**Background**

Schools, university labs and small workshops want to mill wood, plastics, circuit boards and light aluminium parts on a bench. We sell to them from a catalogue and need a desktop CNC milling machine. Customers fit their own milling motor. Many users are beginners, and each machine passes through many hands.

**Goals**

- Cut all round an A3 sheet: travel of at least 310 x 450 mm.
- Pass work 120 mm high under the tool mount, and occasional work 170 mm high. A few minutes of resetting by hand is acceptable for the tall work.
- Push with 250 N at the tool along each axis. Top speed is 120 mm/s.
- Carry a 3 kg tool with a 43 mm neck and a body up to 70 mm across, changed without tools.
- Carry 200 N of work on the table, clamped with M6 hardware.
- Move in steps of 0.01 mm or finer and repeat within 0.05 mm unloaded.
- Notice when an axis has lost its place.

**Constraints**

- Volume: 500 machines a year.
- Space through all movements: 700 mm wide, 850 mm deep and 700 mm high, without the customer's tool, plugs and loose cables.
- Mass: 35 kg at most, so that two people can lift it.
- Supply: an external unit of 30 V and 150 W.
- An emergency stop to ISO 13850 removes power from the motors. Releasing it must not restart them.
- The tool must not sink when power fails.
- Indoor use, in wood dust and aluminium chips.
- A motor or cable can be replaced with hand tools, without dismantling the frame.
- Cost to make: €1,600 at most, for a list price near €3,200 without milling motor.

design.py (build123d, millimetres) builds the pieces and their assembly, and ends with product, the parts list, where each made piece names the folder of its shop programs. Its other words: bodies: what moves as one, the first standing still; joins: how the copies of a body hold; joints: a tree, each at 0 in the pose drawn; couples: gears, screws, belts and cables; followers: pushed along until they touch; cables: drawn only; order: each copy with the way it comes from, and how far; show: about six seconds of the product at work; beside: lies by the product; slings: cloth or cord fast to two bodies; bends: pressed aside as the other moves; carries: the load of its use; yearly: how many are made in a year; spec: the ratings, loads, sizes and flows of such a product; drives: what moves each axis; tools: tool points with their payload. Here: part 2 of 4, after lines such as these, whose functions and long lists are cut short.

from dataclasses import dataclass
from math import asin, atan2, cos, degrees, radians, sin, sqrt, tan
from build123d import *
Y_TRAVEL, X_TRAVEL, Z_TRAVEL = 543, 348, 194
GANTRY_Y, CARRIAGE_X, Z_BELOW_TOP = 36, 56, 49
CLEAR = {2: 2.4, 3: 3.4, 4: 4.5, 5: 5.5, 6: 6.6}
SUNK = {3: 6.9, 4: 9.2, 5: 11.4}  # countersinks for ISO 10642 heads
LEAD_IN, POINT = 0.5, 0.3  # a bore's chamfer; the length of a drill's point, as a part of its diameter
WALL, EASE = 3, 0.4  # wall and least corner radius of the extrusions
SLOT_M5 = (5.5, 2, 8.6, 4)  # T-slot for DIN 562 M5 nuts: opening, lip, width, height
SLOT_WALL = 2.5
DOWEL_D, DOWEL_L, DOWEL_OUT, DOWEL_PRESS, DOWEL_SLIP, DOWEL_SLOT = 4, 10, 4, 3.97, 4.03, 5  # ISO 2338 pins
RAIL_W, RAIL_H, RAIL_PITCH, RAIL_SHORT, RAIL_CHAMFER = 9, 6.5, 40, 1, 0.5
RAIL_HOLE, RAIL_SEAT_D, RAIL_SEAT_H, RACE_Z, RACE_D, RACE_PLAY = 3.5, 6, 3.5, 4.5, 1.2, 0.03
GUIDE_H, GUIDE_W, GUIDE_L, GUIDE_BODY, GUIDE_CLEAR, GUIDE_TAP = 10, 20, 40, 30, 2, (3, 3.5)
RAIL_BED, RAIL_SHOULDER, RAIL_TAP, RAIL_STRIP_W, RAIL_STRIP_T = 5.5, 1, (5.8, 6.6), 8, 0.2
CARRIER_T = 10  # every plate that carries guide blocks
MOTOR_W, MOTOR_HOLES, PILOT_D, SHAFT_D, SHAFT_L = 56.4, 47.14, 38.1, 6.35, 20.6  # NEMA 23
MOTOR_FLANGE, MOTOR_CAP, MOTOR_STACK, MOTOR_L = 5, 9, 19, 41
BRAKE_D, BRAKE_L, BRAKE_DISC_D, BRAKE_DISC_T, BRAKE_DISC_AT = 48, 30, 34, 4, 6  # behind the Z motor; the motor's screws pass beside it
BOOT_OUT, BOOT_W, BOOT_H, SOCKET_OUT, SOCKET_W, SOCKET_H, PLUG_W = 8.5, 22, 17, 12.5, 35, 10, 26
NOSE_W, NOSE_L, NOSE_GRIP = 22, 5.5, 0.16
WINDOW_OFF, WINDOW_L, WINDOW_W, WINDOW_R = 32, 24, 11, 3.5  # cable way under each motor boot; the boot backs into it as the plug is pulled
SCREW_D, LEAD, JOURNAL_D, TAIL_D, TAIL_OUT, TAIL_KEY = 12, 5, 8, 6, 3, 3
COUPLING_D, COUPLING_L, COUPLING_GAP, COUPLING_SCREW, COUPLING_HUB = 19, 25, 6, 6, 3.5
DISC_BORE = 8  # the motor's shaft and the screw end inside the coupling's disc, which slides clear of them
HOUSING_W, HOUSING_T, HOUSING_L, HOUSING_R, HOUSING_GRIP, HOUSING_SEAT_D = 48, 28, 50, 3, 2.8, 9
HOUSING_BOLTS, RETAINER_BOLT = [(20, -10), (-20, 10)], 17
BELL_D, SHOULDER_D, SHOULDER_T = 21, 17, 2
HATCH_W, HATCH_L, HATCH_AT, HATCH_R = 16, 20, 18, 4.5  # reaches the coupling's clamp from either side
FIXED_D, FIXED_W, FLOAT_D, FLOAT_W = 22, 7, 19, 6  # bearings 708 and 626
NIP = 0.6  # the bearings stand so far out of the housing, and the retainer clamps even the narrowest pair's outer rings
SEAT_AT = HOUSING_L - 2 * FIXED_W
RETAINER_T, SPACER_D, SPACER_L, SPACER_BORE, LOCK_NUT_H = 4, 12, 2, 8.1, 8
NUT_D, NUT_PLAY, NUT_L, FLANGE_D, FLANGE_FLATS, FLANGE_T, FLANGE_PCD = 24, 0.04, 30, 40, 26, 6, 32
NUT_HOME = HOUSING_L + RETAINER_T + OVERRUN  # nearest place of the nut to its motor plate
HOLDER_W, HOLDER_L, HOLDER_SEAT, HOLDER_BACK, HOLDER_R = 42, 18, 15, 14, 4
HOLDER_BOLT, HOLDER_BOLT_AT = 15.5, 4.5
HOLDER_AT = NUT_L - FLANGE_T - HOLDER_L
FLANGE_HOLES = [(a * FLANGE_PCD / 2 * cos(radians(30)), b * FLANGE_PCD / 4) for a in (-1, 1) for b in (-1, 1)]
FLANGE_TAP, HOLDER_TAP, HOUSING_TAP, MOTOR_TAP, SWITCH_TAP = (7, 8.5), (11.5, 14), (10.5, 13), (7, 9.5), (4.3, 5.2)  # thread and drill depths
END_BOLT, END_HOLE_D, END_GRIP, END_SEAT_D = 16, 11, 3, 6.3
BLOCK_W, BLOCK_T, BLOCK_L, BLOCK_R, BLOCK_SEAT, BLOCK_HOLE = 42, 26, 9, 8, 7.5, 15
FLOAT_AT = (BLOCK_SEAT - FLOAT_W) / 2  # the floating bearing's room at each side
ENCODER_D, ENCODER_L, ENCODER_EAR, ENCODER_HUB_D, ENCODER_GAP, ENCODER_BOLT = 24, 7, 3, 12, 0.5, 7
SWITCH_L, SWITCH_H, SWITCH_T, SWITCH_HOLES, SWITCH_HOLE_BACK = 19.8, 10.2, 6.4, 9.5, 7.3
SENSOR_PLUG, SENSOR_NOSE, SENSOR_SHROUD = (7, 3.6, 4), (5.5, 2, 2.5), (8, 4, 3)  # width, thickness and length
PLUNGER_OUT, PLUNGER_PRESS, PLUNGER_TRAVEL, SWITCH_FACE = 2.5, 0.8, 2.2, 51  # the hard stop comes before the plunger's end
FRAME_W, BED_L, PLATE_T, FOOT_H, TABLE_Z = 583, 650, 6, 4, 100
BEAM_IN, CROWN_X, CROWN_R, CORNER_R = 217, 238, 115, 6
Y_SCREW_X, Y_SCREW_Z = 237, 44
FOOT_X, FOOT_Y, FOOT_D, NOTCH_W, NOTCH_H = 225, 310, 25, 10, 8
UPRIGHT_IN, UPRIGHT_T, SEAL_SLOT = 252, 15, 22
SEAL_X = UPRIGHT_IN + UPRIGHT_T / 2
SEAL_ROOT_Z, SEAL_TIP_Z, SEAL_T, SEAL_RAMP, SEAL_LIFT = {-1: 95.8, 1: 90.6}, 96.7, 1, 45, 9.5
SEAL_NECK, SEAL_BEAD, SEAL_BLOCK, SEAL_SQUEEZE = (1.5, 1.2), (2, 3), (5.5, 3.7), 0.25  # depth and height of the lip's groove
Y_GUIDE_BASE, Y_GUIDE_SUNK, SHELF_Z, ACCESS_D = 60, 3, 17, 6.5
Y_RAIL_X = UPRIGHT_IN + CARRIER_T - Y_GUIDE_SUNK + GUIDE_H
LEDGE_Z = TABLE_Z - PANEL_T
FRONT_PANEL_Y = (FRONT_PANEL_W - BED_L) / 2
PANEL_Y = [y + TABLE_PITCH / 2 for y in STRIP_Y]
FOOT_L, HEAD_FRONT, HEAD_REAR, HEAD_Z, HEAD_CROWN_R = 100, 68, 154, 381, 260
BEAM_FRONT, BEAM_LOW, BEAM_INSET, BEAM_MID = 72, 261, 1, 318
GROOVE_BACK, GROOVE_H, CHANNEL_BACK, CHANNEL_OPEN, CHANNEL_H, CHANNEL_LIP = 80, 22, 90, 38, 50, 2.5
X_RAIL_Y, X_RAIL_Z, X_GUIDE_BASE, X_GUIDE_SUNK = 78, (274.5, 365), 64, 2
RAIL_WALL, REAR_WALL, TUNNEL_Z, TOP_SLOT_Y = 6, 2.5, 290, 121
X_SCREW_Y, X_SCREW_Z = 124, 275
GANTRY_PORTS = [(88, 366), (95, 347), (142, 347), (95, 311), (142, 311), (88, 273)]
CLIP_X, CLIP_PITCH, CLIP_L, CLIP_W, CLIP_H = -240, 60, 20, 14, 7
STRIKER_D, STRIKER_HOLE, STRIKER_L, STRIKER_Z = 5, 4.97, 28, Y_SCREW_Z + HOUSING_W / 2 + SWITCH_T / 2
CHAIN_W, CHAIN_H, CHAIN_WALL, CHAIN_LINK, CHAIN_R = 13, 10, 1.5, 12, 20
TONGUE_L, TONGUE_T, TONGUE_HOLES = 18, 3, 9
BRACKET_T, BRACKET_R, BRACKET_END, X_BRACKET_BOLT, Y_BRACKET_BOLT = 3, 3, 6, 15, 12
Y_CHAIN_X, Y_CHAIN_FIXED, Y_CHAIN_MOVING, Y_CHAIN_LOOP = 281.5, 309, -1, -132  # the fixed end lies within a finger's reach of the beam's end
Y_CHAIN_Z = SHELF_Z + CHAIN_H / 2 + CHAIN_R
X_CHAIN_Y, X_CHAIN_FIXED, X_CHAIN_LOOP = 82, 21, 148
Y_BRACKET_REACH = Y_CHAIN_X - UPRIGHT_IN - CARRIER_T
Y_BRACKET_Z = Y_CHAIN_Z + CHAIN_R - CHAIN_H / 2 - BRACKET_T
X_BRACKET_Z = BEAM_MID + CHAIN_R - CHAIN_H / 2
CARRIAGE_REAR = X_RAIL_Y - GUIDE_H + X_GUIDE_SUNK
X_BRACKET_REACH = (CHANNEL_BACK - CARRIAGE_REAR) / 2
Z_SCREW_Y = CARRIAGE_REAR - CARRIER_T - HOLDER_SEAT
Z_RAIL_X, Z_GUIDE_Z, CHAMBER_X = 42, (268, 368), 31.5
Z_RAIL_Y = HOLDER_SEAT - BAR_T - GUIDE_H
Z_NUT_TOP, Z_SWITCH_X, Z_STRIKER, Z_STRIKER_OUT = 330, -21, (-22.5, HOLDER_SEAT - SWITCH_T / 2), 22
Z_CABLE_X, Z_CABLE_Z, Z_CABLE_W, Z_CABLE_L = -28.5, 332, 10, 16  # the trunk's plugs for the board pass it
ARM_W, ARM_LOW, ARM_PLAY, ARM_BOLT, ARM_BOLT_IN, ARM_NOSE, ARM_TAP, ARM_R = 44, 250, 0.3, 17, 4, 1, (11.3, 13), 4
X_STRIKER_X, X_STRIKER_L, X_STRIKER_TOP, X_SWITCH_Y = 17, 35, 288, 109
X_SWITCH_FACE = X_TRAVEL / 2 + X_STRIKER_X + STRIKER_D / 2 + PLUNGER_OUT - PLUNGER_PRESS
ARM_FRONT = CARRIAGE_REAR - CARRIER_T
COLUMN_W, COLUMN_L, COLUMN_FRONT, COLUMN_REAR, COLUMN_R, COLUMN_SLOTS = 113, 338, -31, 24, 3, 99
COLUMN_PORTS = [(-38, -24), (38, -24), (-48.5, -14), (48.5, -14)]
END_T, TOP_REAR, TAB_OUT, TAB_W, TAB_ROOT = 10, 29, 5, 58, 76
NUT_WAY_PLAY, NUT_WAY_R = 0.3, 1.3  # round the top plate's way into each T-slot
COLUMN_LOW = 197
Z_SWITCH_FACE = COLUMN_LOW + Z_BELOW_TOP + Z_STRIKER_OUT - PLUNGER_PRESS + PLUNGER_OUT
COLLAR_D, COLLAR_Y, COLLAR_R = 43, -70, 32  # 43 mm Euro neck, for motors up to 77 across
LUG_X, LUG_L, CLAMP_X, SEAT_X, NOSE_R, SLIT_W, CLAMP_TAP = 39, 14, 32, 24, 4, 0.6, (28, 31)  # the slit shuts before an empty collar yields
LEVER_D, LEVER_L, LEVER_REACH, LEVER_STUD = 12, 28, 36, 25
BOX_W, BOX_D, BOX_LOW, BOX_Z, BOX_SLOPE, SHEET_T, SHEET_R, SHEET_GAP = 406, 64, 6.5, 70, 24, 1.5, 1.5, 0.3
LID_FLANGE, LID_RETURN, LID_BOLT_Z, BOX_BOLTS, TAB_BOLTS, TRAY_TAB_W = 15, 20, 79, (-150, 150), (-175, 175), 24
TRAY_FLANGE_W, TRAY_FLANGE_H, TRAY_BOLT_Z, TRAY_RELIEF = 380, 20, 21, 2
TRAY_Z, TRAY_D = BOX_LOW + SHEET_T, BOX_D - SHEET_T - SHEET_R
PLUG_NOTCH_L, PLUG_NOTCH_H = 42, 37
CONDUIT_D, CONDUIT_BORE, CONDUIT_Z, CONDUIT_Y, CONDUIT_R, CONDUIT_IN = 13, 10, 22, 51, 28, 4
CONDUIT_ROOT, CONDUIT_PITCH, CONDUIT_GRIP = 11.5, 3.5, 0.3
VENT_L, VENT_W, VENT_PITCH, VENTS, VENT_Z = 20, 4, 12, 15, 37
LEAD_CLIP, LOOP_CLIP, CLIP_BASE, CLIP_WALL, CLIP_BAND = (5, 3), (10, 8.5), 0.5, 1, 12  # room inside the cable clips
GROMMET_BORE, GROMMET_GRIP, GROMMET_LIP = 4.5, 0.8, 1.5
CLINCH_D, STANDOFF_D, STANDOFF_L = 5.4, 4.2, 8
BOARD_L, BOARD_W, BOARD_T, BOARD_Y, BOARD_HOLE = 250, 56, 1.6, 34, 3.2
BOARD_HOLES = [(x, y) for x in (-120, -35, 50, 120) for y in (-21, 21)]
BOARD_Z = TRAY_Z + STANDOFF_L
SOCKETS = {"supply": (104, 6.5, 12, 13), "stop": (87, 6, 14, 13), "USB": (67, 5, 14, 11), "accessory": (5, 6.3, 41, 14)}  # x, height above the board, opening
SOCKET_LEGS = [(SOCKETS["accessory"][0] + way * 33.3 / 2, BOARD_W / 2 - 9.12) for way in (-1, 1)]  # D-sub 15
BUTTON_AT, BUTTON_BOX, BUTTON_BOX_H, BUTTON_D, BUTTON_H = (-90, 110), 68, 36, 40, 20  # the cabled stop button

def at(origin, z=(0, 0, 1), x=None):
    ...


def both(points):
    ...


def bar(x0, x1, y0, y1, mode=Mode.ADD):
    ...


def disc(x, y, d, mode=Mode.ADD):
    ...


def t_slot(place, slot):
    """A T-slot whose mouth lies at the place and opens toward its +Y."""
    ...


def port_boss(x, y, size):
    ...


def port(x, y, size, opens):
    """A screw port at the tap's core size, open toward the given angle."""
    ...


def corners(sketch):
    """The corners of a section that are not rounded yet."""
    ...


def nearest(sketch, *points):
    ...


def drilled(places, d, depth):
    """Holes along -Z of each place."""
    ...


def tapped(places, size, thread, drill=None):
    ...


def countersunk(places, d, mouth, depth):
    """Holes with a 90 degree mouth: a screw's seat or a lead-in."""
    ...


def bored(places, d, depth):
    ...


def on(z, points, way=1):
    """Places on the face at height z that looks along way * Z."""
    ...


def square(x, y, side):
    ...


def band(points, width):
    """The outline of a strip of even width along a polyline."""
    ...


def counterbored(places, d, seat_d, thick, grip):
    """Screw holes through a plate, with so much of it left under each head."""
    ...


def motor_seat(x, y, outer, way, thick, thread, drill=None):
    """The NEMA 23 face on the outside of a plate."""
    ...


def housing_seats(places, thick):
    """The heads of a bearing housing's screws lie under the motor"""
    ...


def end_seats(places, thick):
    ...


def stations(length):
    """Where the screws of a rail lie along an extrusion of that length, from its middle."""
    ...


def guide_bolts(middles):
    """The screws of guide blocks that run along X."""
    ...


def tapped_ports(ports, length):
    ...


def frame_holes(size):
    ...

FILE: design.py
def column_section():
    half, slot = COLUMN_W / 2, Location((COLUMN_SLOTS / 2, COLUMN_FRONT), 180)
    _, (front_x, front_y), _, (side_x, side_y) = COLUMN_PORTS
    bed, slot_back = Z_RAIL_Y + RAIL_SHOULDER, COLUMN_FRONT + SLOT_M5[1] + SLOT_M5[3] + SLOT_WALL
    with BuildSketch(mode=Mode.PRIVATE) as section:
        bar(0, half, COLUMN_FRONT, COLUMN_REAR)
        fillet(nearest(section, (half, COLUMN_FRONT)), COLUMN_R)
        bar(0, half - WALL, COLUMN_FRONT + WALL, COLUMN_REAR, Mode.SUBTRACT)
        # a closed chamber under each rail
        bar(CHAMBER_X, half - 1, COLUMN_FRONT + 1, bed)
        bar(CHAMBER_X + WALL, half - WALL, slot_back, Z_RAIL_Y - RAIL_BED, Mode.SUBTRACT)
        bar(side_x, half - 1, side_y - WALL, bed)
        for x, y in ((front_x, front_y), (side_x, side_y)):
            port_boss(x, y, 5)
        for x, y, opens in ((front_x, front_y, 70), (side_x, side_y, 230)):
            port(x, y, 5, opens)
        t_slot(slot, SLOT_M5)
        mirror(about=Plane.YZ)
        fillet(corners(section), EASE)
    return section.sketch


Z_RAIL_TAPS = [at((side * Z_RAIL_X, Z_RAIL_Y, along), (0, 1, 0)) for side in (-1, 1) for along in stations(COLUMN_L)]


def make_column():
    with BuildPart() as column:
        extrude(column_section(), COLUMN_L / 2, dir=(0, 0, 1), both=True)
        with BuildSketch():  # the rails' seats are milled in one set-up
            for side in (-1, 1):
                bar(side * CHAMBER_X, side * (Z_RAIL_X + RAIL_W / 2), Z_RAIL_Y, 0)
        extrude(amount=COLUMN_L / 2, both=True, mode=Mode.SUBTRACT)
        tapped(Z_RAIL_TAPS, 3, RAIL_BED)
        tapped_ports([(x, y, 5) for x, y in COLUMN_PORTS], COLUMN_L)
    return column.part


def column_end(rear):
    """The outline that closes the column; it is notched in line with the T-slots."""
    with BuildSketch(mode=Mode.PRIVATE) as outline:
        bar(-COLUMN_W / 2, COLUMN_W / 2, COLUMN_FRONT, rear)
        fillet(outline.vertices(), COLUMN_R)
        with Locations(*both([(COLUMN_SLOTS / 2, COLUMN_FRONT)])):
            SlotOverall(2 * (SLOT_M5[1] + SLOT_M5[3]), SLOT_M5[0], rotation=90, mode=Mode.SUBTRACT)
    return outline.sketch


def top_plate_outline():
    tab = [(-TAB_ROOT / 2, COLUMN_FRONT), (-TAB_W / 2, COLUMN_FRONT - TAB_OUT), (TAB_W / 2, COLUMN_FRONT - TAB_OUT), (TAB_ROOT / 2, COLUMN_FRONT)]
    with BuildSketch(mode=Mode.PRIVATE) as outline:
        add(column_end(TOP_REAR))
        Polygon(*tab, align=None)
        fillet(nearest(outline, *tab), 2 * NOSE_R)
        with Locations((WINDOW_OFF, 0)):
            RectangleRounded(WINDOW_W, WINDOW_L, WINDOW_R, mode=Mode.SUBTRACT)
    return outline.sketch


Z_HOUSING_BOLTS = [(a, -b) for a, b in HOUSING_BOLTS]


def nut_ways():
    """Through these the square nuts drop into the column's T-slots."""
    _, lip, width, height = SLOT_M5
    with BuildSketch(mode=Mode.PRIVATE) as ways:
        with Locations(*both([(COLUMN_SLOTS / 2, COLUMN_FRONT + lip + height / 2 + NUT_WAY_PLAY)])):
            RectangleRounded(width + 2 * NUT_WAY_PLAY, height + 2 * NUT_WAY_PLAY, NUT_WAY_R)
    return ways.sketch


def make_top_plate():
    with BuildPart() as plate:
        extrude(top_plate_outline(), END_T, dir=(0, 0, 1))
        extrude(nut_ways(), END_T, dir=(0, 0, 1), mode=Mode.SUBTRACT)
        motor_seat(0, 0, END_T, 1, END_T, END_T)
        housing_seats(on(END_T, Z_HOUSING_BOLTS), END_T)
        countersunk(on(END_T, COLUMN_PORTS), CLEAR[5], SUNK[5], END_T)
    return plate.part


def tool_plate_outline():
    seat = COLLAR_Y - LUG_L
    with BuildSketch(mode=Mode.PRIVATE) as outline:
        add(column_end(COLUMN_REAR))
        disc(0, COLLAR_Y, 2 * COLLAR_R)
        bar(-COLLAR_R, 0, COLLAR_Y, COLUMN_FRONT)
        bar(0, LUG_X, seat, COLUMN_FRONT)
        bar(SEAT_X, LUG_X, seat, COLLAR_Y - COLLAR_R, Mode.SUBTRACT)
        fillet(nearest(outline, (-COLLAR_R, COLUMN_FRONT), (LUG_X, COLUMN_FRONT)), NOSE_R)
        fillet(nearest(outline, (SEAT_X, seat)), COLUMN_R)
        fillet(nearest(outline, (LUG_X, seat)), 1)
    return outline.sketch


END_BOLTS = both([(END_BOLT, 0)])
CLAMP_HOLE = at((CLAMP_X, COLLAR_Y - LUG_L, END_T / 2), (0, -1, 0))


def make_tool_plate():
    with BuildPart() as plate:
        extrude(tool_plate_outline(), END_T, dir=(0, 0, 1))
        bored(on(END_T, [(0, COLLAR_Y)]), COLLAR_D, END_T)
        with BuildSketch():
            bar(0, LUG_X, COLLAR_Y - SLIT_W / 2, COLLAR_Y + SLIT_W / 2)
        extrude(amount=END_T, mode=Mode.SUBTRACT)
        drilled([CLAMP_HOLE], CLEAR[5], LUG_L)
        tapped([CLAMP_HOLE], 5, *CLAMP_TAP)
        drilled(on(END_T, [(0, 0)]), END_HOLE_D, END_T)
        end_seats(on(0, END_BOLTS, -1), END_T)
        drilled(on(END_T, [Z_STRIKER]), STRIKER_HOLE, END_T)
        countersunk(on(0, COLUMN_PORTS, -1), CLEAR[5], SUNK[5], END_T)
    return plate.part


# ================================================================ pieces that the four screw drives share
RETAINER_BOLTS = both([(RETAINER_BOLT, 0)])
SWITCH_BOLT_AT = SWITCH_FACE - SWITCH_HOLE_BACK
Y_SWITCH_TAPS = [at((HOUSING_W / 2, way * SWITCH_HOLES / 2, SWITCH_BOLT_AT), (1, 0, 0)) for way in (-1, 1)]


def make_bearing_housing():
    with BuildPart() as housing:
        with BuildSketch():
            RectangleRounded(HOUSING_W, HOUSING_T, HOUSING_R)
        extrude(amount=HOUSING_L - NIP)
        drilled(on(0, [(0, 0)], -1), BELL_D, SEAT_AT - SHOULDER_T)
        drilled(on(HOUSING_L, [(0, 0)]), SHOULDER_D, HOUSING_L)
        bored(on(HOUSING_L - NIP, [(0, 0)]), FIXED_D, HOUSING_L - NIP - SEAT_AT)
        tapped(on(0, HOUSING_BOLTS, -1) + on(HOUSING_L - NIP, RETAINER_BOLTS), 4, *HOUSING_TAP)
        with BuildSketch(Plane.XZ):
            with Locations((0, HATCH_AT)):
                RectangleRounded(HATCH_W, HATCH_L, HATCH_R)
        extrude(amount=HOUSING_T, both=True, mode=Mode.SUBTRACT)
        tapped(Y_SWITCH_TAPS, 2, *SWITCH_TAP)
    return housing.part


def make_bearing_retainer():
    """It bears on the outer rings alone. Its screws are tightened evenly to 0.8 N m, with thread lock."""
    with BuildPart() as retainer:
        with BuildSketch():
            RectangleRounded(HOUSING_W, HOUSING_T, HOUSING_R)
            Circle(SHOULDER_D / 2, mode=Mode.SUBTRACT)
            with Locations(*RETAINER_BOLTS):
                Circle(CLEAR[4] / 2, mode=Mode.SUBTRACT)
        extrude(amount=RETAINER_T)
    return retainer.part


def make_bearing_spacer():
    with BuildPart() as spacer:
        with BuildSketch(Plane.XZ):
            bar(SPACER_BORE / 2, SPACER_D / 2, 0, SPACER_L)
        revolve(axis=Axis.Z)
    return spacer.part


HOLDER_TAPS = [at((way * HOLDER_BOLT, HOLDER_SEAT, HOLDER_BOLT_AT), (0, 1, 0)) for way in (-1, 1)]


def holder_outline():
    with BuildSketch(mode=Mode.PRIVATE) as outline:
        bar(-HOLDER_W / 2, HOLDER_W / 2, -HOLDER_BACK, HOLDER_SEAT)
        fillet(outline.vertices().group_by(Axis.Y)[0], HOLDER_R)
    return outline.sketch


def make_nut_holder():
    with BuildPart() as holder:
        extrude(holder_outline(), HOLDER_L, dir=(0, 0, 1))
        bored(on(HOLDER_L, [(0, 0)]), NUT_D, HOLDER_L)
        tapped(on(HOLDER_L, FLANGE_HOLES), 3, *FLANGE_TAP)
        tapped(HOLDER_TAPS, 4, *HOLDER_TAP)
    return holder.part


ENCODER_BOLTS = [(way * END_BOLT, way * ENCODER_BOLT) for way in (-1, 1)]


def make_end_block():
    """The floating bearing lies between the plate, at z = 0, and the block's shoulder."""
    with BuildPart() as block:
        with BuildSketch():
            RectangleRounded(BLOCK_W, BLOCK_T, BLOCK_R)
        extrude(amount=BLOCK_L)
        drilled(on(BLOCK_L, [(0, 0)]), BLOCK_HOLE, BLOCK_L)
        bored(on(0, [(0, 0)], -1), FLOAT_D, BLOCK_SEAT)
        tapped(on(BLOCK_L, END_BOLTS + ENCODER_BOLTS), 3, BLOCK_L)
    return block.part


def chain_bracket(reach, bolt):
    """An angle: its back is x = 0 and its top y = 0. The chain's tongue is screwed on at the reach."""
    with BuildPart() as bracket:
        with BuildSketch() as section:
            bar(0, reach + BRACKET_END, 0, -BRACKET_T)
            bar(0, BRACKET_T, 0, -bolt - BRACKET_END)
            fillet(nearest(section, (0, 0)), BRACKET_R + BRACKET_T)
            fillet(nearest(section, (BRACKET_T, -BRACKET_T)), BRACKET_R)
        extrude(amount=TONGUE_L / 2, both=True)
        for z in (-TONGUE_HOLES / 2, TONGUE_HOLES / 2):
            tapped([at((reach, 0, z), (0, 1, 0))], 3, BRACKET_T)
            drilled([at((0, -bolt, z), (-1, 0, 0))], CLEAR[3], BRACKET_T)
    return bracket.part


def make_y_chain_bracket():
    return chain_bracket(Y_BRACKET_REACH, Y_BRACKET_BOLT)


def make_x_chain_bracket():
    return chain_bracket(X_BRACKET_REACH, X_BRACKET_BOLT)


# ================================================================ electronics housing
def bent_section(line):
    """The section of a sheet that is bent along this middle line."""
    outline = band(line, SHEET_T)
    with BuildSketch(mode=Mode.PRIVATE) as section:
        Polygon(*outline, align=None)
        for k in range(1, len(line) - 1):
            turn = (Vector(*line[k]) - Vector(*line[k - 1])).cross(Vector(*line[k + 1]) - Vector(*line[k])).Z
            outside, inside = (outline[k], outline[-1 - k]) if turn > 0 else (outline[-1 - k], outline[k])
            fillet(nearest(section, outside), SHEET_R + SHEET_T)
            fillet(nearest(section, inside), SHEET_R)
    return section.sketch


HALF_T = SHEET_T / 2
LID_MITRE = BOX_SLOPE - SHEET_T * (1 - sqrt(0.5))
LID_LINE = [(HALF_T, BOX_Z + LID_FLANGE), (HALF_T, BOX_Z - HALF_T), (BOX_D - HALF_T - LID_MITRE, BOX_Z - HALF_T), (BOX_D - HALF_T, BOX_Z - HALF_T - LID_MITRE), (BOX_D - HALF_T, BOX_LOW + HALF_T), (BOX_D - LID_RETURN, BOX_LOW + HALF_T)]
VENT_X = [(k - (VENTS - 1) / 2) * 2 * VENT_PITCH for k in range(VENTS)]


def tab_places(y):
    """Where the cover is screwed to the tray's two rear tabs."""
    return [at((x, y, TRAY_BOLT_Z), (0, 1, 0)) for x in TAB_BOLTS]


def make_electronics_cover():
    with BuildPart() as cover:
        with BuildSketch(Plane.YZ):
            add(bent_section(LID_LINE))
        extrude(amount=BOX_W / 2, both=True)
        with BuildSketch(Plane.XZ.offset(-BOX_D)):  # openings for the sockets and for air
            for x, z, width, height in SOCKETS.values():
                with Locations((x, BOARD_Z + BOARD_T + z)):
                    RectangleRounded(width, height, 1)
            with Locations(*[(x, VENT_Z) for x in VENT_X]):
                SlotOverall(VENT_L, VENT_W)
        extrude(amount=SHEET_T, mode=Mode.SUBTRACT)
        drilled([at((x, SHEET_T, LID_BOLT_Z), (0, 1, 0)) for x in BOX_BOLTS], CLEAR[4], SHEET_T)
        drilled(tab_places(BOX_D), CLEAR[4], SHEET_T)
    return cover.part


def tray_end_outline():
    """An end wall, seen along x: it fills the cover, and is notched for the Y motor's plug."""
    top, inset = BOX_Z - SHEET_T - SHEET_GAP, BOX_SLOPE + (SHEET_T + SHEET_GAP) * sqrt(2)
    with BuildSketch(mode=Mode.PRIVATE) as outline:
        Polygon((SHEET_GAP, TRAY_Z), (TRAY_D, TRAY_Z), (TRAY_D, BOX_Z + BOX_D - inset - TRAY_D), (BOX_Z + BOX_D - inset - top, top), (SHEET_GAP, top), align=None)
        bar(0, PLUG_NOTCH_L, Y_SCREW_Z - PLUG_NOTCH_H / 2, BOX_Z, Mode.SUBTRACT)
        disc(CONDUIT_Y, CONDUIT_Z, CONDUIT_D, Mode.SUBTRACT)
    return outline.sketch


TAB_FROM = BOX_D - 2 * SHEET_T - SHEET_R  # where the rear tabs' bend begins
STANDOFFS = [(x, BOARD_Y + y) for x, y in BOARD_HOLES]
FLOOR_VENTS = [(x, BOARD_Y) for x in VENT_X]


def make_electronics_tray():
    wall, floor = BOX_W / 2 - HALF_T, TRAY_Z + HALF_T
    with BuildPart() as tray:
        with BuildSketch(Plane.XZ):
            add(bent_section([(-wall, BOX_Z), (-wall, floor), (wall, floor), (wall, BOX_Z)]))
        extrude(amount=-BOX_D)
        with BuildSketch(Plane.YZ):
            add(tray_end_outline())
        extrude(amount=BOX_W, both=True, mode=Mode.INTERSECT)
        with BuildSketch():  # reliefs beside the front flange and the rear tabs
            bar(-TRAY_FLANGE_W / 2 - TRAY_RELIEF, TRAY_FLANGE_W / 2 + TRAY_RELIEF, 0, SHEET_T + SHEET_R + TRAY_RELIEF)
            for x in TAB_BOLTS:
                bar(x - TRAY_TAB_W / 2 - TRAY_RELIEF, x + TRAY_TAB_W / 2 + TRAY_RELIEF, TAB_FROM - TRAY_RELIEF, BOX_D)
        extrude(amount=BOX_Z, mode=Mode.SUBTRACT)
        with BuildSketch(Plane.YZ):
            add(bent_section([(HALF_T, TRAY_Z + TRAY_FLANGE_H), (HALF_T, floor), (LID_RETURN, floor)]))
        extrude(amount=TRAY_FLANGE_W / 2, both=True)
        with BuildSketch(*[Plane.YZ.offset(x) for x in TAB_BOLTS]):
            add(bent_section([(BOX_D - LID_RETURN, floor), (BOX_D - SHEET_T - HALF_T, floor), (BOX_D - SHEET_T - HALF_T, TRAY_Z + TRAY_FLANGE_H)]))
        extrude(amount=TRAY_TAB_W / 2, both=True)
        drilled(tab_places(BOX_D - SHEET_T), CLINCH_D, SHEET_T)
        with BuildSketch(Plane.XY.offset(TRAY_Z)):
            with Locations(*FLOOR_VENTS):
                SlotOverall(VENT_L, VENT_W, rotation=90)
            with Locations(*STANDOFFS):
                Circle(STANDOFF_D / 2)
        extrude(amount=SHEET_T, mode=Mode.SUBTRACT)
        drilled([at((x, SHEET_T, TRAY_BOLT_Z), (0, 1, 0)) for x in BOX_BOLTS], CLEAR[4], SHEET_T)
    return tray.part


def make_main_board():
    with BuildPart() as board:
        with BuildSketch():
            Rectangle(BOARD_L, BOARD_W)
            with Locations(*BOARD_HOLES, *SOCKET_LEGS):
                Circle(BOARD_HOLE / 2, mode=Mode.SUBTRACT)
        extrude(amount=BOARD_T)
    return board.part


# ================================================================ bought parts
HEADS = {  # diameter, height and key of each head
    "ISO4762": {2: (3.8, 2, 1.5), 3: (5.5, 3, 2.5), 4: (7, 4, 3), 5: (8.5, 5, 4), 6: (10, 6, 5)},
    "ISO7380": {3: (5.7, 1.65, 2), 4: (7.6, 2.2, 2.5), 5: (9.5, 2.75, 3), 6: (10.5, 3.3, 4)},
    "ISO10642": {3: (6.72, 1.86, 2), 4: (8.96, 2.48, 2.5), 5: (11.2, 3.1, 3)},
}


def screw(standard, size, length):
    across, high, key = HEADS[standard][size]
    r, rim, tip = size / 2, across / 2, 0.12 * size
    with BuildPart() as part:
        with BuildSketch(Plane.XZ):
            with BuildLine():
                if standard == "ISO10642":
                    Polyline((0, 0), (0, -length), (r - tip, -length), (r, tip - length), (r, -high), (rim, 0), close=True)
                elif standard == "ISO7380":
                    Polyline((0.65 * key, high), (0, high), (0, -length), (r - tip, -length), (r, tip - length), (r, 0), (rim, 0), (rim, 0.15 * high))
                    RadiusArc((0.65 * key, high), (rim, 0.15 * high), 0.6 * across)
                else:
                    Polyline((0, high), (0, -length), (r - tip, -length), (r, tip - length), (r, 0), (rim, 0), (rim, 0.9 * high), (rim - 0.1 * high, high), close=True)
            make_face()
        revolve(axis=Axis.Z)
        with BuildSketch(Plane.XY.offset(0 if standard == "ISO10642" else high)):
            RegularPolygon(key / 2, 6, major_radius=False)
        extrude(amount=-0.55 * high, mode=Mode.SUBTRACT)
    return part.part


def ring(outer, bore, z0, z1):
    with BuildPart() as part:
        with BuildSketch(Plane.XZ):
            bar(bore / 2, outer / 2, z0, z1)
        revolve(axis=Axis.Z)
    return part.part


def flat_nut(sides, flats, size, high):
    with BuildPart() as nut:
        with BuildSketch():
            RegularPolygon(flats / 2, sides, major_radius=False, rotation=45 * (sides == 4))
            Circle(size / 2, mode=Mode.SUBTRACT)
        extrude(amount=high)
    return nut.part


def make_clinch_nut():
    with BuildPart() as nut:
        add(ring(7.9, 4, 0, 2))
        add(ring(CLINCH_D, 4, -0.9, 0))
    return nut.part


def rod(d, length):
    """A dowel pin."""
    with BuildPart() as pin:
        Cylinder(d / 2, length, align=(Align.CENTER, Align.CENTER, Align.MIN))
        chamfer(pin.edges().filter_by(GeomType.CIRCLE), LEAD_IN)
    return pin.part


def cable_clip(width, height):
    """An adhesive clip that stands on z = 0; the cables run along Y, and are pushed in under its free tip."""
    with BuildPart() as clip:
        with BuildSketch(Plane.XZ) as section:
            bar(-width / 2 - CLIP_WALL, width / 2 + CLIP_WALL, 0, CLIP_BASE + height + CLIP_WALL)
            fillet(section.vertices().group_by(Axis.Y)[-1], CLIP_WALL)
            bar(-width / 2, width / 2, CLIP_BASE, CLIP_BASE + height, Mode.SUBTRACT)
            bar(0, width, CLIP_BASE, CLIP_BASE + height / 2, Mode.SUBTRACT)
        extrude(amount=CLIP_BAND / 2, both=True)
    return clip.part


def make_trunk_grommet():
    """Slit along one side, so that it opens round the trunk. Its flange lies on z = 0"""
    with BuildPart() as grommet:
        with BuildSketch():
            SlotOverall(Z_CABLE_L + GROMMET_GRIP, Z_CABLE_W + GROMMET_GRIP, rotation=90)
        extrude(amount=CARRIER_T - 1)
        with BuildSketch():
            SlotOverall(Z_CABLE_L + 2 * GROMMET_LIP, Z_CABLE_W + 2 * GROMMET_LIP, rotation=90)
        extrude(amount=-GROMMET_LIP)
        drilled(on(CARRIER_T, [(0, 0)]), GROMMET_BORE, 2 * CARRIER_T)
    return grommet.part


def rail_section(play=0):
    """A rail stands on y = 0."""
    with BuildSketch(mode=Mode.PRIVATE) as section:
        bar(-RAIL_W / 2 - play, RAIL_W / 2 + play, 0, RAIL_H + (2 * RAIL_STRIP_T if play else 0))
        chamfer(section.vertices().group_by(Axis.Y)[0], RAIL_CHAMFER)
        with Locations(*both([(RAIL_W / 2, RACE_Z)])):
            Circle(RACE_D / 2 - play, mode=Mode.SUBTRACT)
    return section.sketch


def rail_bolts(length):
    return [(0, along) for along in stations(length)]


def rail(length):
    """The rail for an extrusion of that length. It lies on z = 0 and runs along Y."""
    with BuildPart() as track:
        with BuildSketch(Plane.XZ):
            add(rail_section())
        extrude(amount=(length - RAIL_SHORT) / 2, both=True)
        counterbored(on(RAIL_H, rail_bolts(length)), RAIL_HOLE, RAIL_SEAT_D, RAIL_H, RAIL_H - RAIL_SEAT_H)
    return track.part


GUIDE_BOLTS = [(x, y) for y, x in guide_bolts([(0, 0)])]


def make_guide_block():
    """Its origin lies on the underside of the rail. The ball returns and wipers at its ends stand back from the body."""
    with BuildPart() as block:
        for length, inset in ((GUIDE_BODY, 0), (GUIDE_L, LEAD_IN)):
            with BuildSketch(Plane.XZ) as section:
                bar(inset - GUIDE_W / 2, GUIDE_W / 2 - inset, GUIDE_CLEAR, GUIDE_H - inset)
                chamfer(section.vertices().group_by(Axis.Y)[-1], EASE)
                add(rail_section(RACE_PLAY), mode=Mode.SUBTRACT)
            extrude(amount=length / 2, both=True)
        tapped(on(GUIDE_H, GUIDE_BOLTS), 3, *GUIDE_TAP)
    return block.part


def tape(width, thick, length):
    """Adhesive tape that lies on z = 0 and runs along Y."""
    with BuildPart() as strip:
        Box(width, length, thick, align=(Align.CENTER, Align.CENTER, Align.MIN))
    return strip.part


def motor_outline():
    """The body of a NEMA 23 motor, with its corners hollowed for the screws."""
    with BuildSketch(mode=Mode.PRIVATE) as outline:
        Rectangle(MOTOR_W, MOTOR_W)
        with Locations(*square(0, 0, MOTOR_W)):
            RectangleRounded(20, 20, 5, mode=Mode.SUBTRACT)
        fillet(corners(outline), 2)
    return outline.sketch


ROTOR_D = 26


def make_motor_front_cap():
    with BuildPart() as cap:
        with BuildSketch():
            RectangleRounded(MOTOR_W, MOTOR_W, 4)
            with Locations(*square(0, 0, MOTOR_HOLES)):
                Circle(2.5, mode=Mode.SUBTRACT)
        extrude(amount=-MOTOR_FLANGE)
        extrude(motor_outline(), MOTOR_CAP, dir=(0, 0, -1))
        with BuildSketch():
            Circle(PILOT_D / 2)
        extrude(amount=1.6)
        drilled(on(1.6, [(0, 0)]), SHAFT_D + 0.1, MOTOR_L)
    return cap.part


def make_motor_stator():
    with BuildPart() as stator:
        with BuildSketch(Plane.XY.offset(-MOTOR_CAP)):
            add(motor_outline())
            Circle(ROTOR_D / 2 + 0.1, mode=Mode.SUBTRACT)
        extrude(amount=-MOTOR_STACK)
    return stator.part


def make_motor_rear_cap():
    with BuildPart() as cap:
        with BuildSketch(Plane.XY.offset(-MOTOR_L)):
            add(motor_outline())
        extrude(amount=MOTOR_L - MOTOR_CAP - MOTOR_STACK)
        chamfer(cap.faces().sort_by(Axis.Z)[0].edges(), 0.8)
        drilled(on(-MOTOR_L, [(0, 0)], -1), SHAFT_D + 0.1, MOTOR_L)
        drilled(on(-MOTOR_L, [(0, 0)], -1), 10, 2)
        drilled(on(-MOTOR_L, square(0, 0, 31), -1), 5.5, 1.5)
    return cap.part


def make_motor_rotor():
    with BuildPart() as rotor:
        with BuildSketch(Plane.XZ):
            bar(0, SHAFT_D / 2, 2 - MOTOR_L, SHAFT_L)
            bar(0, ROTOR_D / 2, 0.1 - MOTOR_CAP - MOTOR_STACK, -0.1 - MOTOR_CAP)
        revolve(axis=Axis.Z)
    return rotor.part


def make_brake_case():
    """It stands behind the Z motor. Its springs grip the disc when the current fails"""
    with BuildPart() as case:
        with BuildSketch(Plane.XZ):
            bar(0, BRAKE_D / 2, -MOTOR_L - BRAKE_L, -MOTOR_L)
            bar(0, SHAFT_D / 2 + 0.5, -MOTOR_L - BRAKE_DISC_AT, -MOTOR_L, Mode.SUBTRACT)
            bar(0, BRAKE_DISC_D / 2 + 0.5, -0.2 - MOTOR_L - BRAKE_DISC_AT - BRAKE_DISC_T, 0.2 - MOTOR_L - BRAKE_DISC_AT, Mode.SUBTRACT)
        revolve(axis=Axis.Z)
    return case.part


def make_brake_disc():
    """The brake's disc, drawn with the rear end of the Z motor's shaft"""
    with BuildPart() as wheel:
        with BuildSketch(Plane.XZ):
            bar(0, SHAFT_D / 2, -1 - MOTOR_L - BRAKE_DISC_AT, 2 - MOTOR_L)
            bar(0, BRAKE_DISC_D / 2, -MOTOR_L - BRAKE_DISC_AT - BRAKE_DISC_T, -MOTOR_L - BRAKE_DISC_AT)
        revolve(axis=Axis.Z)
    return wheel.part


def motor_side_block(out, width, z0, z1, corner=1.5):
    with BuildPart() as block:
        with BuildSketch(Plane.XY.offset(z0)) as outline:
            bar(MOTOR_W / 2, MOTOR_W / 2 + out, -width / 2, width / 2)
            fillet(outline.vertices().group_by(Axis.X)[-1], corner)
        extrude(amount=z1 - z0)
    return block.part


def plug_nose(width, mode):
    """The keyed nose of the motor's plug"""
    with BuildSketch(Plane.XY.offset(-BOOT_H), mode=Mode.PRIVATE) as nose:
        bar(MOTOR_W / 2 + 2, MOTOR_W / 2 + 7, -width / 2, width / 2)
        bar(MOTOR_W / 2 + 2, MOTOR_W / 2 + 8, 2, 4)
    extrude(nose.sketch, BOOT_H + SOCKET_H + 1 - NOSE_L - MOTOR_L, mode=mode)


def make_motor_plug():
    with BuildPart() as plug:
        add(motor_side_block(BOOT_OUT, PLUG_W, SOCKET_H + 1 - MOTOR_L, -BOOT_H))
        plug_nose(NOSE_W + NOSE_GRIP, Mode.ADD)
    return plug.part


def make_motor_socket():
    with BuildPart() as socket:
        add(motor_side_block(SOCKET_OUT, SOCKET_W, 1 - MOTOR_L, SOCKET_H + 1 - MOTOR_L))
        plug_nose(NOSE_W, Mode.SUBTRACT)
    return socket.part


def make_motor_boot():
    """The hood of the plug. In it the trunk's signal cores branch into the leads of encoder and switch."""
    with BuildPart() as boot:
        add(motor_side_block(BOOT_OUT, BOOT_W, -BOOT_H, 0, 2.5))
        with BuildSketch():
            with Locations(((MOTOR_W + BOOT_OUT) / 2, 0)):
                RectangleRounded(BOOT_OUT - 2, BOOT_W - 2, 1.5)
        extrude(amount=2 - BOOT_H, mode=Mode.SUBTRACT)
    return boot.part


def make_coupling():
    """An Oldham coupling, which takes up the float between screw and motor; its hubs and disc are drawn as one"""
    with BuildPart() as coupling:
        with BuildSketch(Plane.XZ):
            bar(SHAFT_D / 2, COUPLING_D / 2, 0, COUPLING_L)
            bar(0, DISC_BORE / 2, COUPLING_L / 3, 2 * COUPLING_L / 3, Mode.SUBTRACT)
            for z in (COUPLING_L / 3, 2 * COUPLING_L / 3):
                bar(SHAFT_D, COUPLING_D, z - 0.2, z + 0.2, Mode.SUBTRACT)
        revolve(axis=Axis.Z)
        for z in (COUPLING_HUB, COUPLING_L - COUPLING_HUB):
            drilled([at((COUPLING_SCREW, COUPLING_D / 2, z), (0, 1, 0))], 4.5, 6)
    return coupling.part


THREAD_AT = SEAT_AT - SPACER_L - LOCK_NUT_H - 0.5


def ball_screw(length, plate):
    """Rolled screw with machined ends: a shoulder each for the fixed bearings, the encoder's ring and the floating bearing, and a socket
    in the tail that holds it against the lock nut."""
    with BuildPart() as shaft:
        with BuildSketch(Plane.XZ) as profile:
            bar(0, SHAFT_D / 2, SHAFT_L + 1 - plate, THREAD_AT)
            bar(0, JOURNAL_D / 2, THREAD_AT, HOUSING_L)
            bar(0, SCREW_D / 2, HOUSING_L, length - BLOCK_L - ENCODER_L - ENCODER_GAP)
            bar(0, JOURNAL_D / 2, HOUSING_L, length - FLOAT_AT - FLOAT_W)
            bar(0, TAIL_D / 2, HOUSING_L, length + TAIL_OUT)
            chamfer(nearest(profile, (SHAFT_D / 2, -MOTOR_L), (TAIL_D / 2, 2 * length)), LEAD_IN)
        revolve(axis=Axis.Z)
        with BuildSketch(Plane.XY.offset(length + TAIL_OUT)):
            RegularPolygon(TAIL_KEY / 2, 6, major_radius=False)
        extrude(amount=-TAIL_KEY, mode=Mode.SUBTRACT)
    return shaft.part


def make_ball_nut():
    with BuildPart() as nut:
        with BuildSketch():
            Circle((NUT_D - NUT_PLAY) / 2)
        extrude(amount=NUT_L)
        chamfer(nut.edges().sort_by(Axis.Z)[0], LEAD_IN)
        with BuildSketch(Plane.XY.offset(NUT_L)):
            Circle(FLANGE_D / 2)
            Rectangle(FLANGE_D + 1, FLANGE_FLATS, mode=Mode.INTERSECT)
            with Locations(*FLANGE_HOLES):
                Circle(CLEAR[3] / 2, mode=Mode.SUBTRACT)
        extrude(amount=-FLANGE_T)
        drilled(on(NUT_L, [(0, 0)]), SCREW_D + 0.1, NUT_L)
        drilled(on(NUT_L, [(0, 0)]) + on(0, [(0, 0)], -1), SCREW_D + 6, 0.5)  # the wipers' faces
    return nut.part

def sensor_nose(mouth, grip, mode):
    """The keyed nose of a sensor's plug, which enters along -Z of its socket's mouth."""
    width, thick, length = SENSOR_NOSE
    with BuildSketch(mouth, mode=Mode.PRIVATE) as nose:
        Rectangle(width + grip, thick)
        bar(1, 2, 0, thick / 2 + 0.5)
    extrude(nose.sketch, -length, mode=mode)


def sensor_socket(mouth):
    with Locations(mouth):
        Box(*SENSOR_SHROUD, align=(Align.CENTER, Align.CENTER, Align.MAX))
    sensor_nose(mouth, 0, Mode.SUBTRACT)


def make_sensor_plug():
    with BuildPart() as plug:
        Box(*SENSOR_PLUG, align=(Align.CENTER, Align.CENTER, Align.MIN))
        sensor_nose(Plane.XY, NOSE_GRIP, Mode.ADD)
    return plug.part


ENCODER_MOUTH = Plane((ENCODER_D / 2 + SENSOR_SHROUD[2], 0, ENCODER_L - SENSOR_SHROUD[1] / 2), x_dir=(0, 1, 0), z_dir=(1, 0, 0))
SWITCH_MOUTH = Plane((0, -SWITCH_H - SENSOR_SHROUD[2], SWITCH_T / 2), x_dir=(1, 0, 0), z_dir=(0, -1, 0))


def make_encoder_case():
    """It reads the rim of a magnetic ring, which may lie a millimetre off its middle."""
    with BuildPart() as case:
        with BuildSketch():
            RectangleRounded(BLOCK_W, ENCODER_D, BLOCK_R)
            with Locations(*ENCODER_BOLTS):
                Circle(CLEAR[3] / 2, mode=Mode.SUBTRACT)
        extrude(amount=ENCODER_EAR)
        with BuildSketch():
            RectangleRounded(ENCODER_D, ENCODER_D, 2)
        extrude(amount=ENCODER_L)
        drilled(on(ENCODER_L, [(0, 0)]), ENCODER_HUB_D + 2 * ENCODER_GAP, ENCODER_L)
        drilled(on(ENCODER_L - 1, [(0, 0)]), ENCODER_D - 3, ENCODER_L - 2)
        sensor_socket(ENCODER_MOUTH)
    return case.part


def make_encoder_wheel():
    with BuildPart() as wheel:
        add(ring(ENCODER_HUB_D, JOURNAL_D, ENCODER_GAP, ENCODER_L + ENCODER_GAP))
        add(ring(ENCODER_D - 4, JOURNAL_D, ENCODER_L / 2 - 1, ENCODER_L / 2 + 1))
    return wheel.part


PLUNGER_D, PLUNGER_L = 3, 5


def make_switch_case():
    """A snap-action switch lying on z = 0; its face is y = 0 and its plunger points along +Y."""
    with BuildPart() as case:
        with BuildSketch():
            bar(-SWITCH_L / 2, SWITCH_L / 2, -SWITCH_H, 0)
            with Locations(*both([(SWITCH_HOLES / 2, -SWITCH_HOLE_BACK)])):
                Circle(CLEAR[2] / 2, mode=Mode.SUBTRACT)
        extrude(amount=SWITCH_T)
        drilled([at((0, 0, SWITCH_T / 2), (0, 1, 0))], PLUNGER_D + 0.1, PLUNGER_L - PLUNGER_OUT + PLUNGER_TRAVEL)
        sensor_socket(SWITCH_MOUTH)
    return case.part


def make_switch_plunger():
    with BuildPart() as plunger:
        with Locations(at((0, PLUNGER_OUT, SWITCH_T / 2), (0, 1, 0))):
            Cylinder(PLUNGER_D / 2, PLUNGER_L, align=(Align.CENTER, Align.CENTER, Align.MAX))
    return plunger.part


def chain(radius, fixed, moving, loop, anchor_inside, bolt_z):
    """A cable chain in the XY plane: the fixed run at -Y, the moving run at +Y, the bend toward +X."""
    fixed_end, moving_end, half = fixed + TONGUE_L / 2, moving + TONGUE_L / 2, CHAIN_H / 2

    def run(height):
        with BuildSketch(mode=Mode.PRIVATE) as strip:
            disc(loop, 0, 2 * radius + height)
            disc(loop, 0, 2 * radius - height, Mode.SUBTRACT)
            bar(loop - 2 * radius, loop, -2 * radius, 2 * radius, Mode.SUBTRACT)
            bar(fixed_end, loop, -radius - height / 2, -radius + height / 2)
            bar(moving_end, loop, radius - height / 2, radius + height / 2)
        return strip.sketch

    joints = [Location((loop + radius * sin(radians(a)), radius * cos(radians(a))), -a) for a in (18, 54, 90, 126, 162)]
    joints += [Location((x, y)) for end, y in ((fixed_end, -radius), (moving_end, radius)) for x in range(round(end) + CHAIN_LINK, round(loop), CHAIN_LINK)]
    anchor = -radius + (half if anchor_inside else TONGUE_T - half)
    with BuildPart() as links:
        extrude(run(CHAIN_H), CHAIN_W / 2, both=True)
        extrude(run(CHAIN_H - 2 * CHAIN_WALL), CHAIN_W / 2 - CHAIN_WALL, both=True, mode=Mode.SUBTRACT)
        with BuildSketch():  # gaps between the cross bars
            with Locations(*joints):
                Rectangle(CHAIN_LINK / 3, CHAIN_H + 2)
        extrude(amount=CHAIN_W / 2 - CHAIN_WALL, both=True, mode=Mode.SUBTRACT)
        with BuildSketch():
            bar(fixed - TONGUE_L / 2, fixed_end, anchor - TONGUE_T, anchor)
            bar(moving - TONGUE_L / 2, moving_end, radius - half, radius - half + TONGUE_T)
        extrude(amount=CHAIN_W / 2, both=True)
        for x in (-TONGUE_HOLES / 2, TONGUE_HOLES / 2):
            countersunk([at((moving + x, radius - half + TONGUE_T, bolt_z), (0, 1, 0))], CLEAR[3], SUNK[3], TONGUE_T)
            if anchor_inside:
                countersunk([at((fixed + x, anchor - TONGUE_T, bolt_z), (0, -1, 0))], CLEAR[3], SUNK[3], TONGUE_T)
            else:
                tapped([at((fixed + x, anchor, bolt_z), (0, 1, 0))], 3, TONGUE_T)
    return links.part


X_CHAIN_BOLT_Y = CARRIAGE_REAR + X_BRACKET_REACH


def make_y_chain():
    return chain(CHAIN_R, -Y_CHAIN_FIXED, -GANTRY_Y - Y_CHAIN_MOVING, -Y_CHAIN_LOOP, False, 0)


def make_x_chain():
    return chain(CHAIN_R, X_CHAIN_FIXED, CARRIAGE_X, X_CHAIN_LOOP, True, X_CHAIN_Y - X_CHAIN_BOLT_Y)


def seal_lip(side, edge):
    """A rubber lip of the side beam's slot, as the upright lifts it. side: left or right; edge: inner or outer."""
    root, z = SEAL_X + edge * SEAL_SLOT / 2, SEAL_ROOT_Z[edge]
    rise, gap = SEAL_TIP_Z - z, (SEAL_SLOT - UPRIGHT_T - SEAL_T) / 2 - 0.1
    shut = [(0.5, 0), (1.5, 0.05 * rise), (4, 0.35 * rise), (SEAL_SLOT / 2 - 0.4, rise)]
    lifted = [(0.5, 0), (1.5, 0.3), (gap - 0.1, 2.2), (gap, SEAL_LIFT)]
    neck, bead = SEAL_NECK[0] + 0.05, SEAL_NECK[0] + SEAL_BEAD[0] - 0.05
    ramp = [(FOOT_L / 2 + k * SEAL_RAMP / 4, share) for k, share in enumerate((1, 0.6, 0.28, 0.08, 0))]
    stations = [(-BED_L / 2, 0), *[(GANTRY_Y - y, share) for y, share in ramp[::-1]], *[(GANTRY_Y + y, share) for y, share in ramp], (BED_L / 2, 0)]
    with BuildPart() as lip:
        for y, share in stations:
            blade = band([(-neck, 0), *[(a + (c - a) * share, b + (d - b) * share) for (a, b), (c, d) in zip(shut, lifted)]], SEAL_T)
            keel = [(x, way * (SEAL_BEAD[1] / 2 + SEAL_SQUEEZE)) for x, way in ((-neck, 1), (-bead, 1), (-bead, -1), (-neck, -1))]
            with BuildSketch(Plane.XZ.offset(-y)):
                Polygon(*[(side * (root - edge * u), z + v) for u, v in blade + keel], align=None)
        loft(ruled=True)
    return lip.part


def make_conduit():
    """Corrugated conduit NW 10, bent through a right angle. It starts at the origin along +Y and ends along -X. Its slit is drawn shut"""
    down, across = PLATE_T + CONDUIT_Y, Y_CHAIN_X - BOX_W / 2 + CONDUIT_IN
    with BuildPart() as conduit:
        with BuildLine() as path:
            FilletPolyline((0, 0), (0, down), (-across, down), radius=CONDUIT_R)
        with BuildSketch(Plane.XZ):
            Circle(CONDUIT_ROOT / 2)
            Circle(CONDUIT_BORE / 2, mode=Mode.SUBTRACT)
        sweep(path=path.line)
        way, cuff = path.wire(), PLATE_T + 1
        ribs = round((way.length - 2 * cuff) / CONDUIT_PITCH)
        stations = [(0, cuff), (way.length - cuff, cuff)] + [(cuff + (k + 0.25) * (way.length - 2 * cuff) / ribs, CONDUIT_PITCH / 2) for k in range(ribs)]
        for along, width in stations:
            add(at(way @ (along / way.length), way % (along / way.length)) * ring(CONDUIT_D + CONDUIT_GRIP, CONDUIT_BORE + 0.5, 0, width))
    return conduit.part


def make_button_box():
    with BuildPart() as box:
        with BuildSketch():
            RectangleRounded(BUTTON_BOX, BUTTON_BOX, CORNER_R)
        extrude(amount=BUTTON_BOX_H)
        fillet(box.edges().group_by(Axis.Z)[-1], WALL)
        with Locations(at((BUTTON_BOX / 2, 0, BUTTON_BOX_H / 2), (1, 0, 0))):  # cable gland
            Cylinder(BUTTON_D / 5, BUTTON_D / 4, align=(Align.CENTER, Align.CENTER, Align.MIN))
    return box.part


def make_button_head():
    """The latching mushroom head, as it stands released"""
    with BuildPart() as head:
        with BuildSketch(Plane.XZ) as profile:
            bar(0, BUTTON_D / 3, BUTTON_BOX_H, BUTTON_BOX_H + BUTTON_H)
            bar(0, BUTTON_D / 2, BUTTON_BOX_H + BUTTON_H / 2, BUTTON_BOX_H + BUTTON_H)
            fillet(nearest(profile, (BUTTON_D / 2, BUTTON_BOX_H + BUTTON_H)), BUTTON_H / 3)
        revolve(axis=Axis.Z)
    return head.part


def make_earth_lug():
    with BuildPart() as lug:
        with BuildSketch(Plane.XZ):
            RectangleRounded(8, TONGUE_L, 2)
            with Locations((0, -TONGUE_HOLES / 2), (0, TONGUE_HOLES / 2)):
                Circle(1.5, mode=Mode.SUBTRACT)
        extrude(amount=-TONGUE_T)
    return lug.part


def make_foot():
    with BuildPart() as foot:
        with BuildSketch(Plane.XZ):
            Polygon((0, -FOOT_H), (FOOT_D / 2 - 1, -FOOT_H), (FOOT_D / 2, 0), (2.5, 0), (2.5, 5), (0, 5), align=None)
        revolve(axis=Axis.Z)
    return foot.part


def make_guide_clip():
    """A twist-in saddle for the T-slot, through which a flexible guide for the tool's cable is threaded."""
    opening, lip, width, _ = SLOT_M5
    with BuildPart() as clip:
        with BuildSketch() as section:
            bar(-CLIP_W / 2, CLIP_W / 2, 0, CLIP_H)
            fillet(section.vertices().group_by(Axis.Y)[-1], 3)
        extrude(amount=CLIP_L / 2, both=True)
        with Locations((0, CLIP_H, 0)):
            Box(CLIP_W, 2 * (CLIP_H - 2), CLIP_L / 2, mode=Mode.SUBTRACT)
        with Locations((0, CLIP_H / 2, 0)):
            Box(CLIP_W / 2, 2, CLIP_L, mode=Mode.SUBTRACT)
        with BuildSketch():
            bar(0.1 - opening / 2, opening / 2 - 0.1, 0, -lip - 1)
            bar(0.2 - width / 2, width / 2 - 0.2, -lip - 0.02, -lip - 2)
        extrude(amount=opening / 2 - 0.1, both=True)
    return clip.part


def make_clamp_lever():
    """An adjustable clamp lever: it bears on z = 0, and its handle points along +X."""
    with BuildPart() as lever:
        with BuildSketch(Plane.XZ):
            Polygon((0, -LEVER_STUD), (2.5, -LEVER_STUD), (2.5, 0), (LEVER_D / 2 - 1, 0), (LEVER_D / 2, 6), (LEVER_D / 2, LEVER_L - 1), (LEVER_D / 2 - 1, LEVER_L), (3.5, LEVER_L), (3, LEVER_L + 2), (0, LEVER_L + 2), align=None)
        revolve(axis=Axis.Z)
        with BuildSketch(Plane.XZ) as handle:
            Polygon((0, LEVER_L - 8.5), (LEVER_REACH, LEVER_L - 3), (LEVER_REACH, LEVER_L + 2), (LEVER_D / 2, LEVER_L - 1), (0, LEVER_L - 1), align=None)
            fillet(handle.vertices().group_by(Axis.X)[-1], 2)
        extrude(amount=4, both=True)
    return lever.part


# ================================================================ where everything stands
GANTRY = Pos(0, GANTRY_Y, 0)
SIDE_BEAMS = [at((0, 0, 0), (0, -side, 0), (side, 0, 0)) for side in (-1, 1)]
FRONT_PLATE, REAR_PLATE = (at((0, way * BED_L / 2, 0), (0, way, 0), (-way, 0, 0)) for way in (-1, 1))
UPRIGHTS = {side: GANTRY * at((side * UPRIGHT_IN, 0, 0), (1, 0, 0), (0, 1, 0)) for side in (-1, 1)}
GANTRY_BEAM = GANTRY * at((0, 0, 0), (1, 0, 0), (0, 1, 0))
CARRIAGE = GANTRY * at((CARRIAGE_X, CARRIAGE_REAR, 0), (0, -1, 0), (1, 0, 0))
ARM = GANTRY * Pos(CARRIAGE_X, ARM_FRONT, ARM_LOW)
COLUMN = GANTRY * Pos(CARRIAGE_X, Z_SCREW_Y, COLUMN_LOW)
TOP_PLATE, TOOL_PLATE = COLUMN * Pos(0, 0, COLUMN_L), COLUMN * Pos(0, 0, -END_T)
BOX = Pos(0, BED_L / 2 + PLATE_T, 0)
Y_CHAIN = at((-Y_CHAIN_X, 0, Y_CHAIN_Z), (-1, 0, 0), (0, -1, 0))
X_CHAIN = GANTRY * at((0, X_CHAIN_Y, BEAM_MID), (0, -1, 0), (1, 0, 0))
Y_BRACKET = GANTRY * at((-UPRIGHT_IN - CARRIER_T, Y_CHAIN_MOVING, Y_BRACKET_Z), (0, -1, 0), (-1, 0, 0))
X_BRACKETS = [GANTRY * at((CARRIAGE_X, CARRIAGE_REAR, X_BRACKET_Z), (1, 0, 0), (0, 1, 0)), GANTRY * at((X_CHAIN_FIXED, CHANNEL_BACK, 2 * BEAM_MID - X_BRACKET_Z), (1, 0, 0), (0, -1, 0))]
RANGES = {"Y": (-Y_TRAVEL / 2 - GANTRY_Y, Y_TRAVEL / 2 - GANTRY_Y), "X": (-X_TRAVEL / 2 - CARRIAGE_X, X_TRAVEL / 2 - CARRIAGE_X), "Z": (Z_BELOW_TOP - Z_TRAVEL, Z_BELOW_TOP)}


@dataclass
class Drive:
    """One screw drive. Its origin lies on the inner face of the motor plate."""

    name: str
    joint: str
    carrier: str  # the body that carries motor and bearings
    rider: str  # the body that carries the nut
    origin: tuple
    axis: tuple  # from the motor along the screw
    across: tuple  # the long side of the housing
    seat: tuple  # from the nut toward what it is bolted to
    plug: tuple  # from the motor toward its plug
    length: float
    plate: float
    nut: float

    def place(self, along, way=1, x=None):
        return at(Vector(self.origin) + Vector(self.axis) * along, Vector(self.axis) * way, x or self.across)

    def motor(self):
        return self.place(-self.plate, x=self.plug)

    def holder(self):
        return self.place(self.nut + HOLDER_AT, x=Vector(self.seat).cross(Vector(self.axis)))

    def far(self, back):
        return self.place(self.length - back, -1)


DRIVES = [
    *[Drive(name, "Y", "frame", "gantry", (side * Y_SCREW_X, BED_L / 2, Y_SCREW_Z), (0, -1, 0), (0, 0, 1), (side, 0, 0), (-side, 0, 0), BED_L, PLATE_T, NUT_HOME + RANGES["Y"][1]) for name, side in (("Y left", -1), ("Y right", 1))],
    Drive("X", "X", "gantry", "carriage", (-UPRIGHT_IN, GANTRY_Y + X_SCREW_Y, X_SCREW_Z), (1, 0, 0), (0, -1, 0), (0, 0, -1), (0, 0, -1), 2 * UPRIGHT_IN, UPRIGHT_T, NUT_HOME - RANGES["X"][0]),
    Drive("Z", "Z", "column", "carriage", (CARRIAGE_X, GANTRY_Y + Z_SCREW_Y, COLUMN_LOW + COLUMN_L), (0, 0, -1), (1, 0, 0), (0, 1, 0), (1, 0, 0), COLUMN_L, END_T, COLUMN_LOW + COLUMN_L - Z_NUT_TOP),
]
SWITCHES = [
    *[d.place(0) * at((HOUSING_W / 2, 0, SWITCH_FACE), (1, 0, 0), (0, 1, 0)) for d in DRIVES[:2]],
    GANTRY * at((X_SWITCH_FACE, X_SWITCH_Y, TUNNEL_Z), (0, 0, -1), (0, -1, 0)),
    CARRIAGE * at((Z_SWITCH_X, Z_SWITCH_FACE, CARRIER_T), (0, 0, 1), (-1, 0, 0)),
]
SENSOR_PLUGS = [d.far(BLOCK_L) * ENCODER_MOUTH.location for d in DRIVES] + [switch * SWITCH_MOUTH.location for switch in SWITCHES]
Y_RAILS = [at((side * Y_RAIL_X, 0, Y_SCREW_Z), (-side, 0, 0), (0, 0, side)) for side in (-1, 1)]
X_RAILS = [GANTRY * at((0, X_RAIL_Y, z), (0, -1, 0), (0, 0, -1)) for z in X_RAIL_Z]
Z_RAILS = [COLUMN * at((side * Z_RAIL_X, Z_RAIL_Y, COLUMN_L / 2), (0, 1, 0), (-1, 0, 0)) for side in (-1, 1)]
Y_BLOCKS = [track * Pos(0, GANTRY_Y + way * Y_GUIDE_BASE / 2) for track in Y_RAILS for way in (-1, 1)]
X_BLOCKS = [track * Pos(0, CARRIAGE_X + way * X_GUIDE_BASE / 2) for track in X_RAILS for way in (-1, 1)]
Z_BLOCKS = [track * Pos(0, z - COLUMN_LOW - COLUMN_L / 2) for track in Z_RAILS for z in Z_GUIDE_Z]
BARS = [CARRIAGE * Pos(side * Z_RAIL_X, 0, CARRIER_T) for side in (-1, 1)]
PANEL_PLACES = [Pos(0, y, LEDGE_Z) for y in (FRONT_PANEL_Y, *PANEL_Y)]
FEET = [Pos(x, y, FOOT_H) for x, y in both([(FOOT_X, -FOOT_Y), (FOOT_X, FOOT_Y)])]
BOARD = BOX * Pos(0, BOARD_Y, BOARD_Z)
BUTTON = BOX * Pos(BUTTON_AT)
X_LEAD_Y, Z_LEAD_Y, LOOP_X, LOOP_Y, LOOP_HANG = 95.2, -13, 24.5, -22, 120  # where the cables run
LEAD_CLIPS = [
    *[GANTRY * at((x, X_LEAD_Y, TUNNEL_Z), (0, 0, -1), (0, 1, 0)) for x in (-160, 0, 160)],
    *[COLUMN * at((CHAMBER_X, Z_LEAD_Y, z), (-1, 0, 0), (0, 1, 0)) for z in (70, 190)],
]


def standing(places):
    """Dowels that stand out of these holes."""
    return [place * Pos(0, 0, DOWEL_OUT - DOWEL_L) for place in places]


def rail_screws(rails, length):
    return [track * place for track in rails for place in on(RAIL_H - RAIL_SEAT_H, rail_bolts(length))]


def guide_screws(blocks, grip):
    return [block * place for block in blocks for place in on(GUIDE_H + grip, GUIDE_BOLTS)]


def frame_screws(size):
    return [plate * place for plate in (REAR_PLATE, FRONT_PLATE) for place in frame_holes(size)]


def sunk(places, size):
    """A countersunk head lies a little below the face."""
    return [place * Pos(0, 0, (HEADS["ISO10642"][size][0] - SUNK[size]) / 2) for place in places]


SCREWS = {  # name: standard, size, length, places
    "Frame screw M6": ("ISO7380", 6, 20, frame_screws(6)),
    "Frame screw M5": ("ISO7380", 5, 20, frame_screws(5)),
    "Gantry screw": ("ISO7380", 5, 30, [UPRIGHTS[side] * place for side in (-1, 1) for place in on(side * UPRIGHT_T, GANTRY_PORTS, side)]),
    "Column screw": ("ISO10642", 5, 25, sunk([TOP_PLATE * place for place in on(END_T, COLUMN_PORTS)] + [TOOL_PLATE * place for place in on(0, COLUMN_PORTS, -1)], 5)),
    "Y rail screw": ("ISO4762", 3, 8, rail_screws(Y_RAILS, BED_L)),
    "X rail screw": ("ISO4762", 3, 8, rail_screws(X_RAILS, 2 * UPRIGHT_IN)),
    "Z rail screw": ("ISO4762", 3, 8, rail_screws(Z_RAILS, COLUMN_L)),
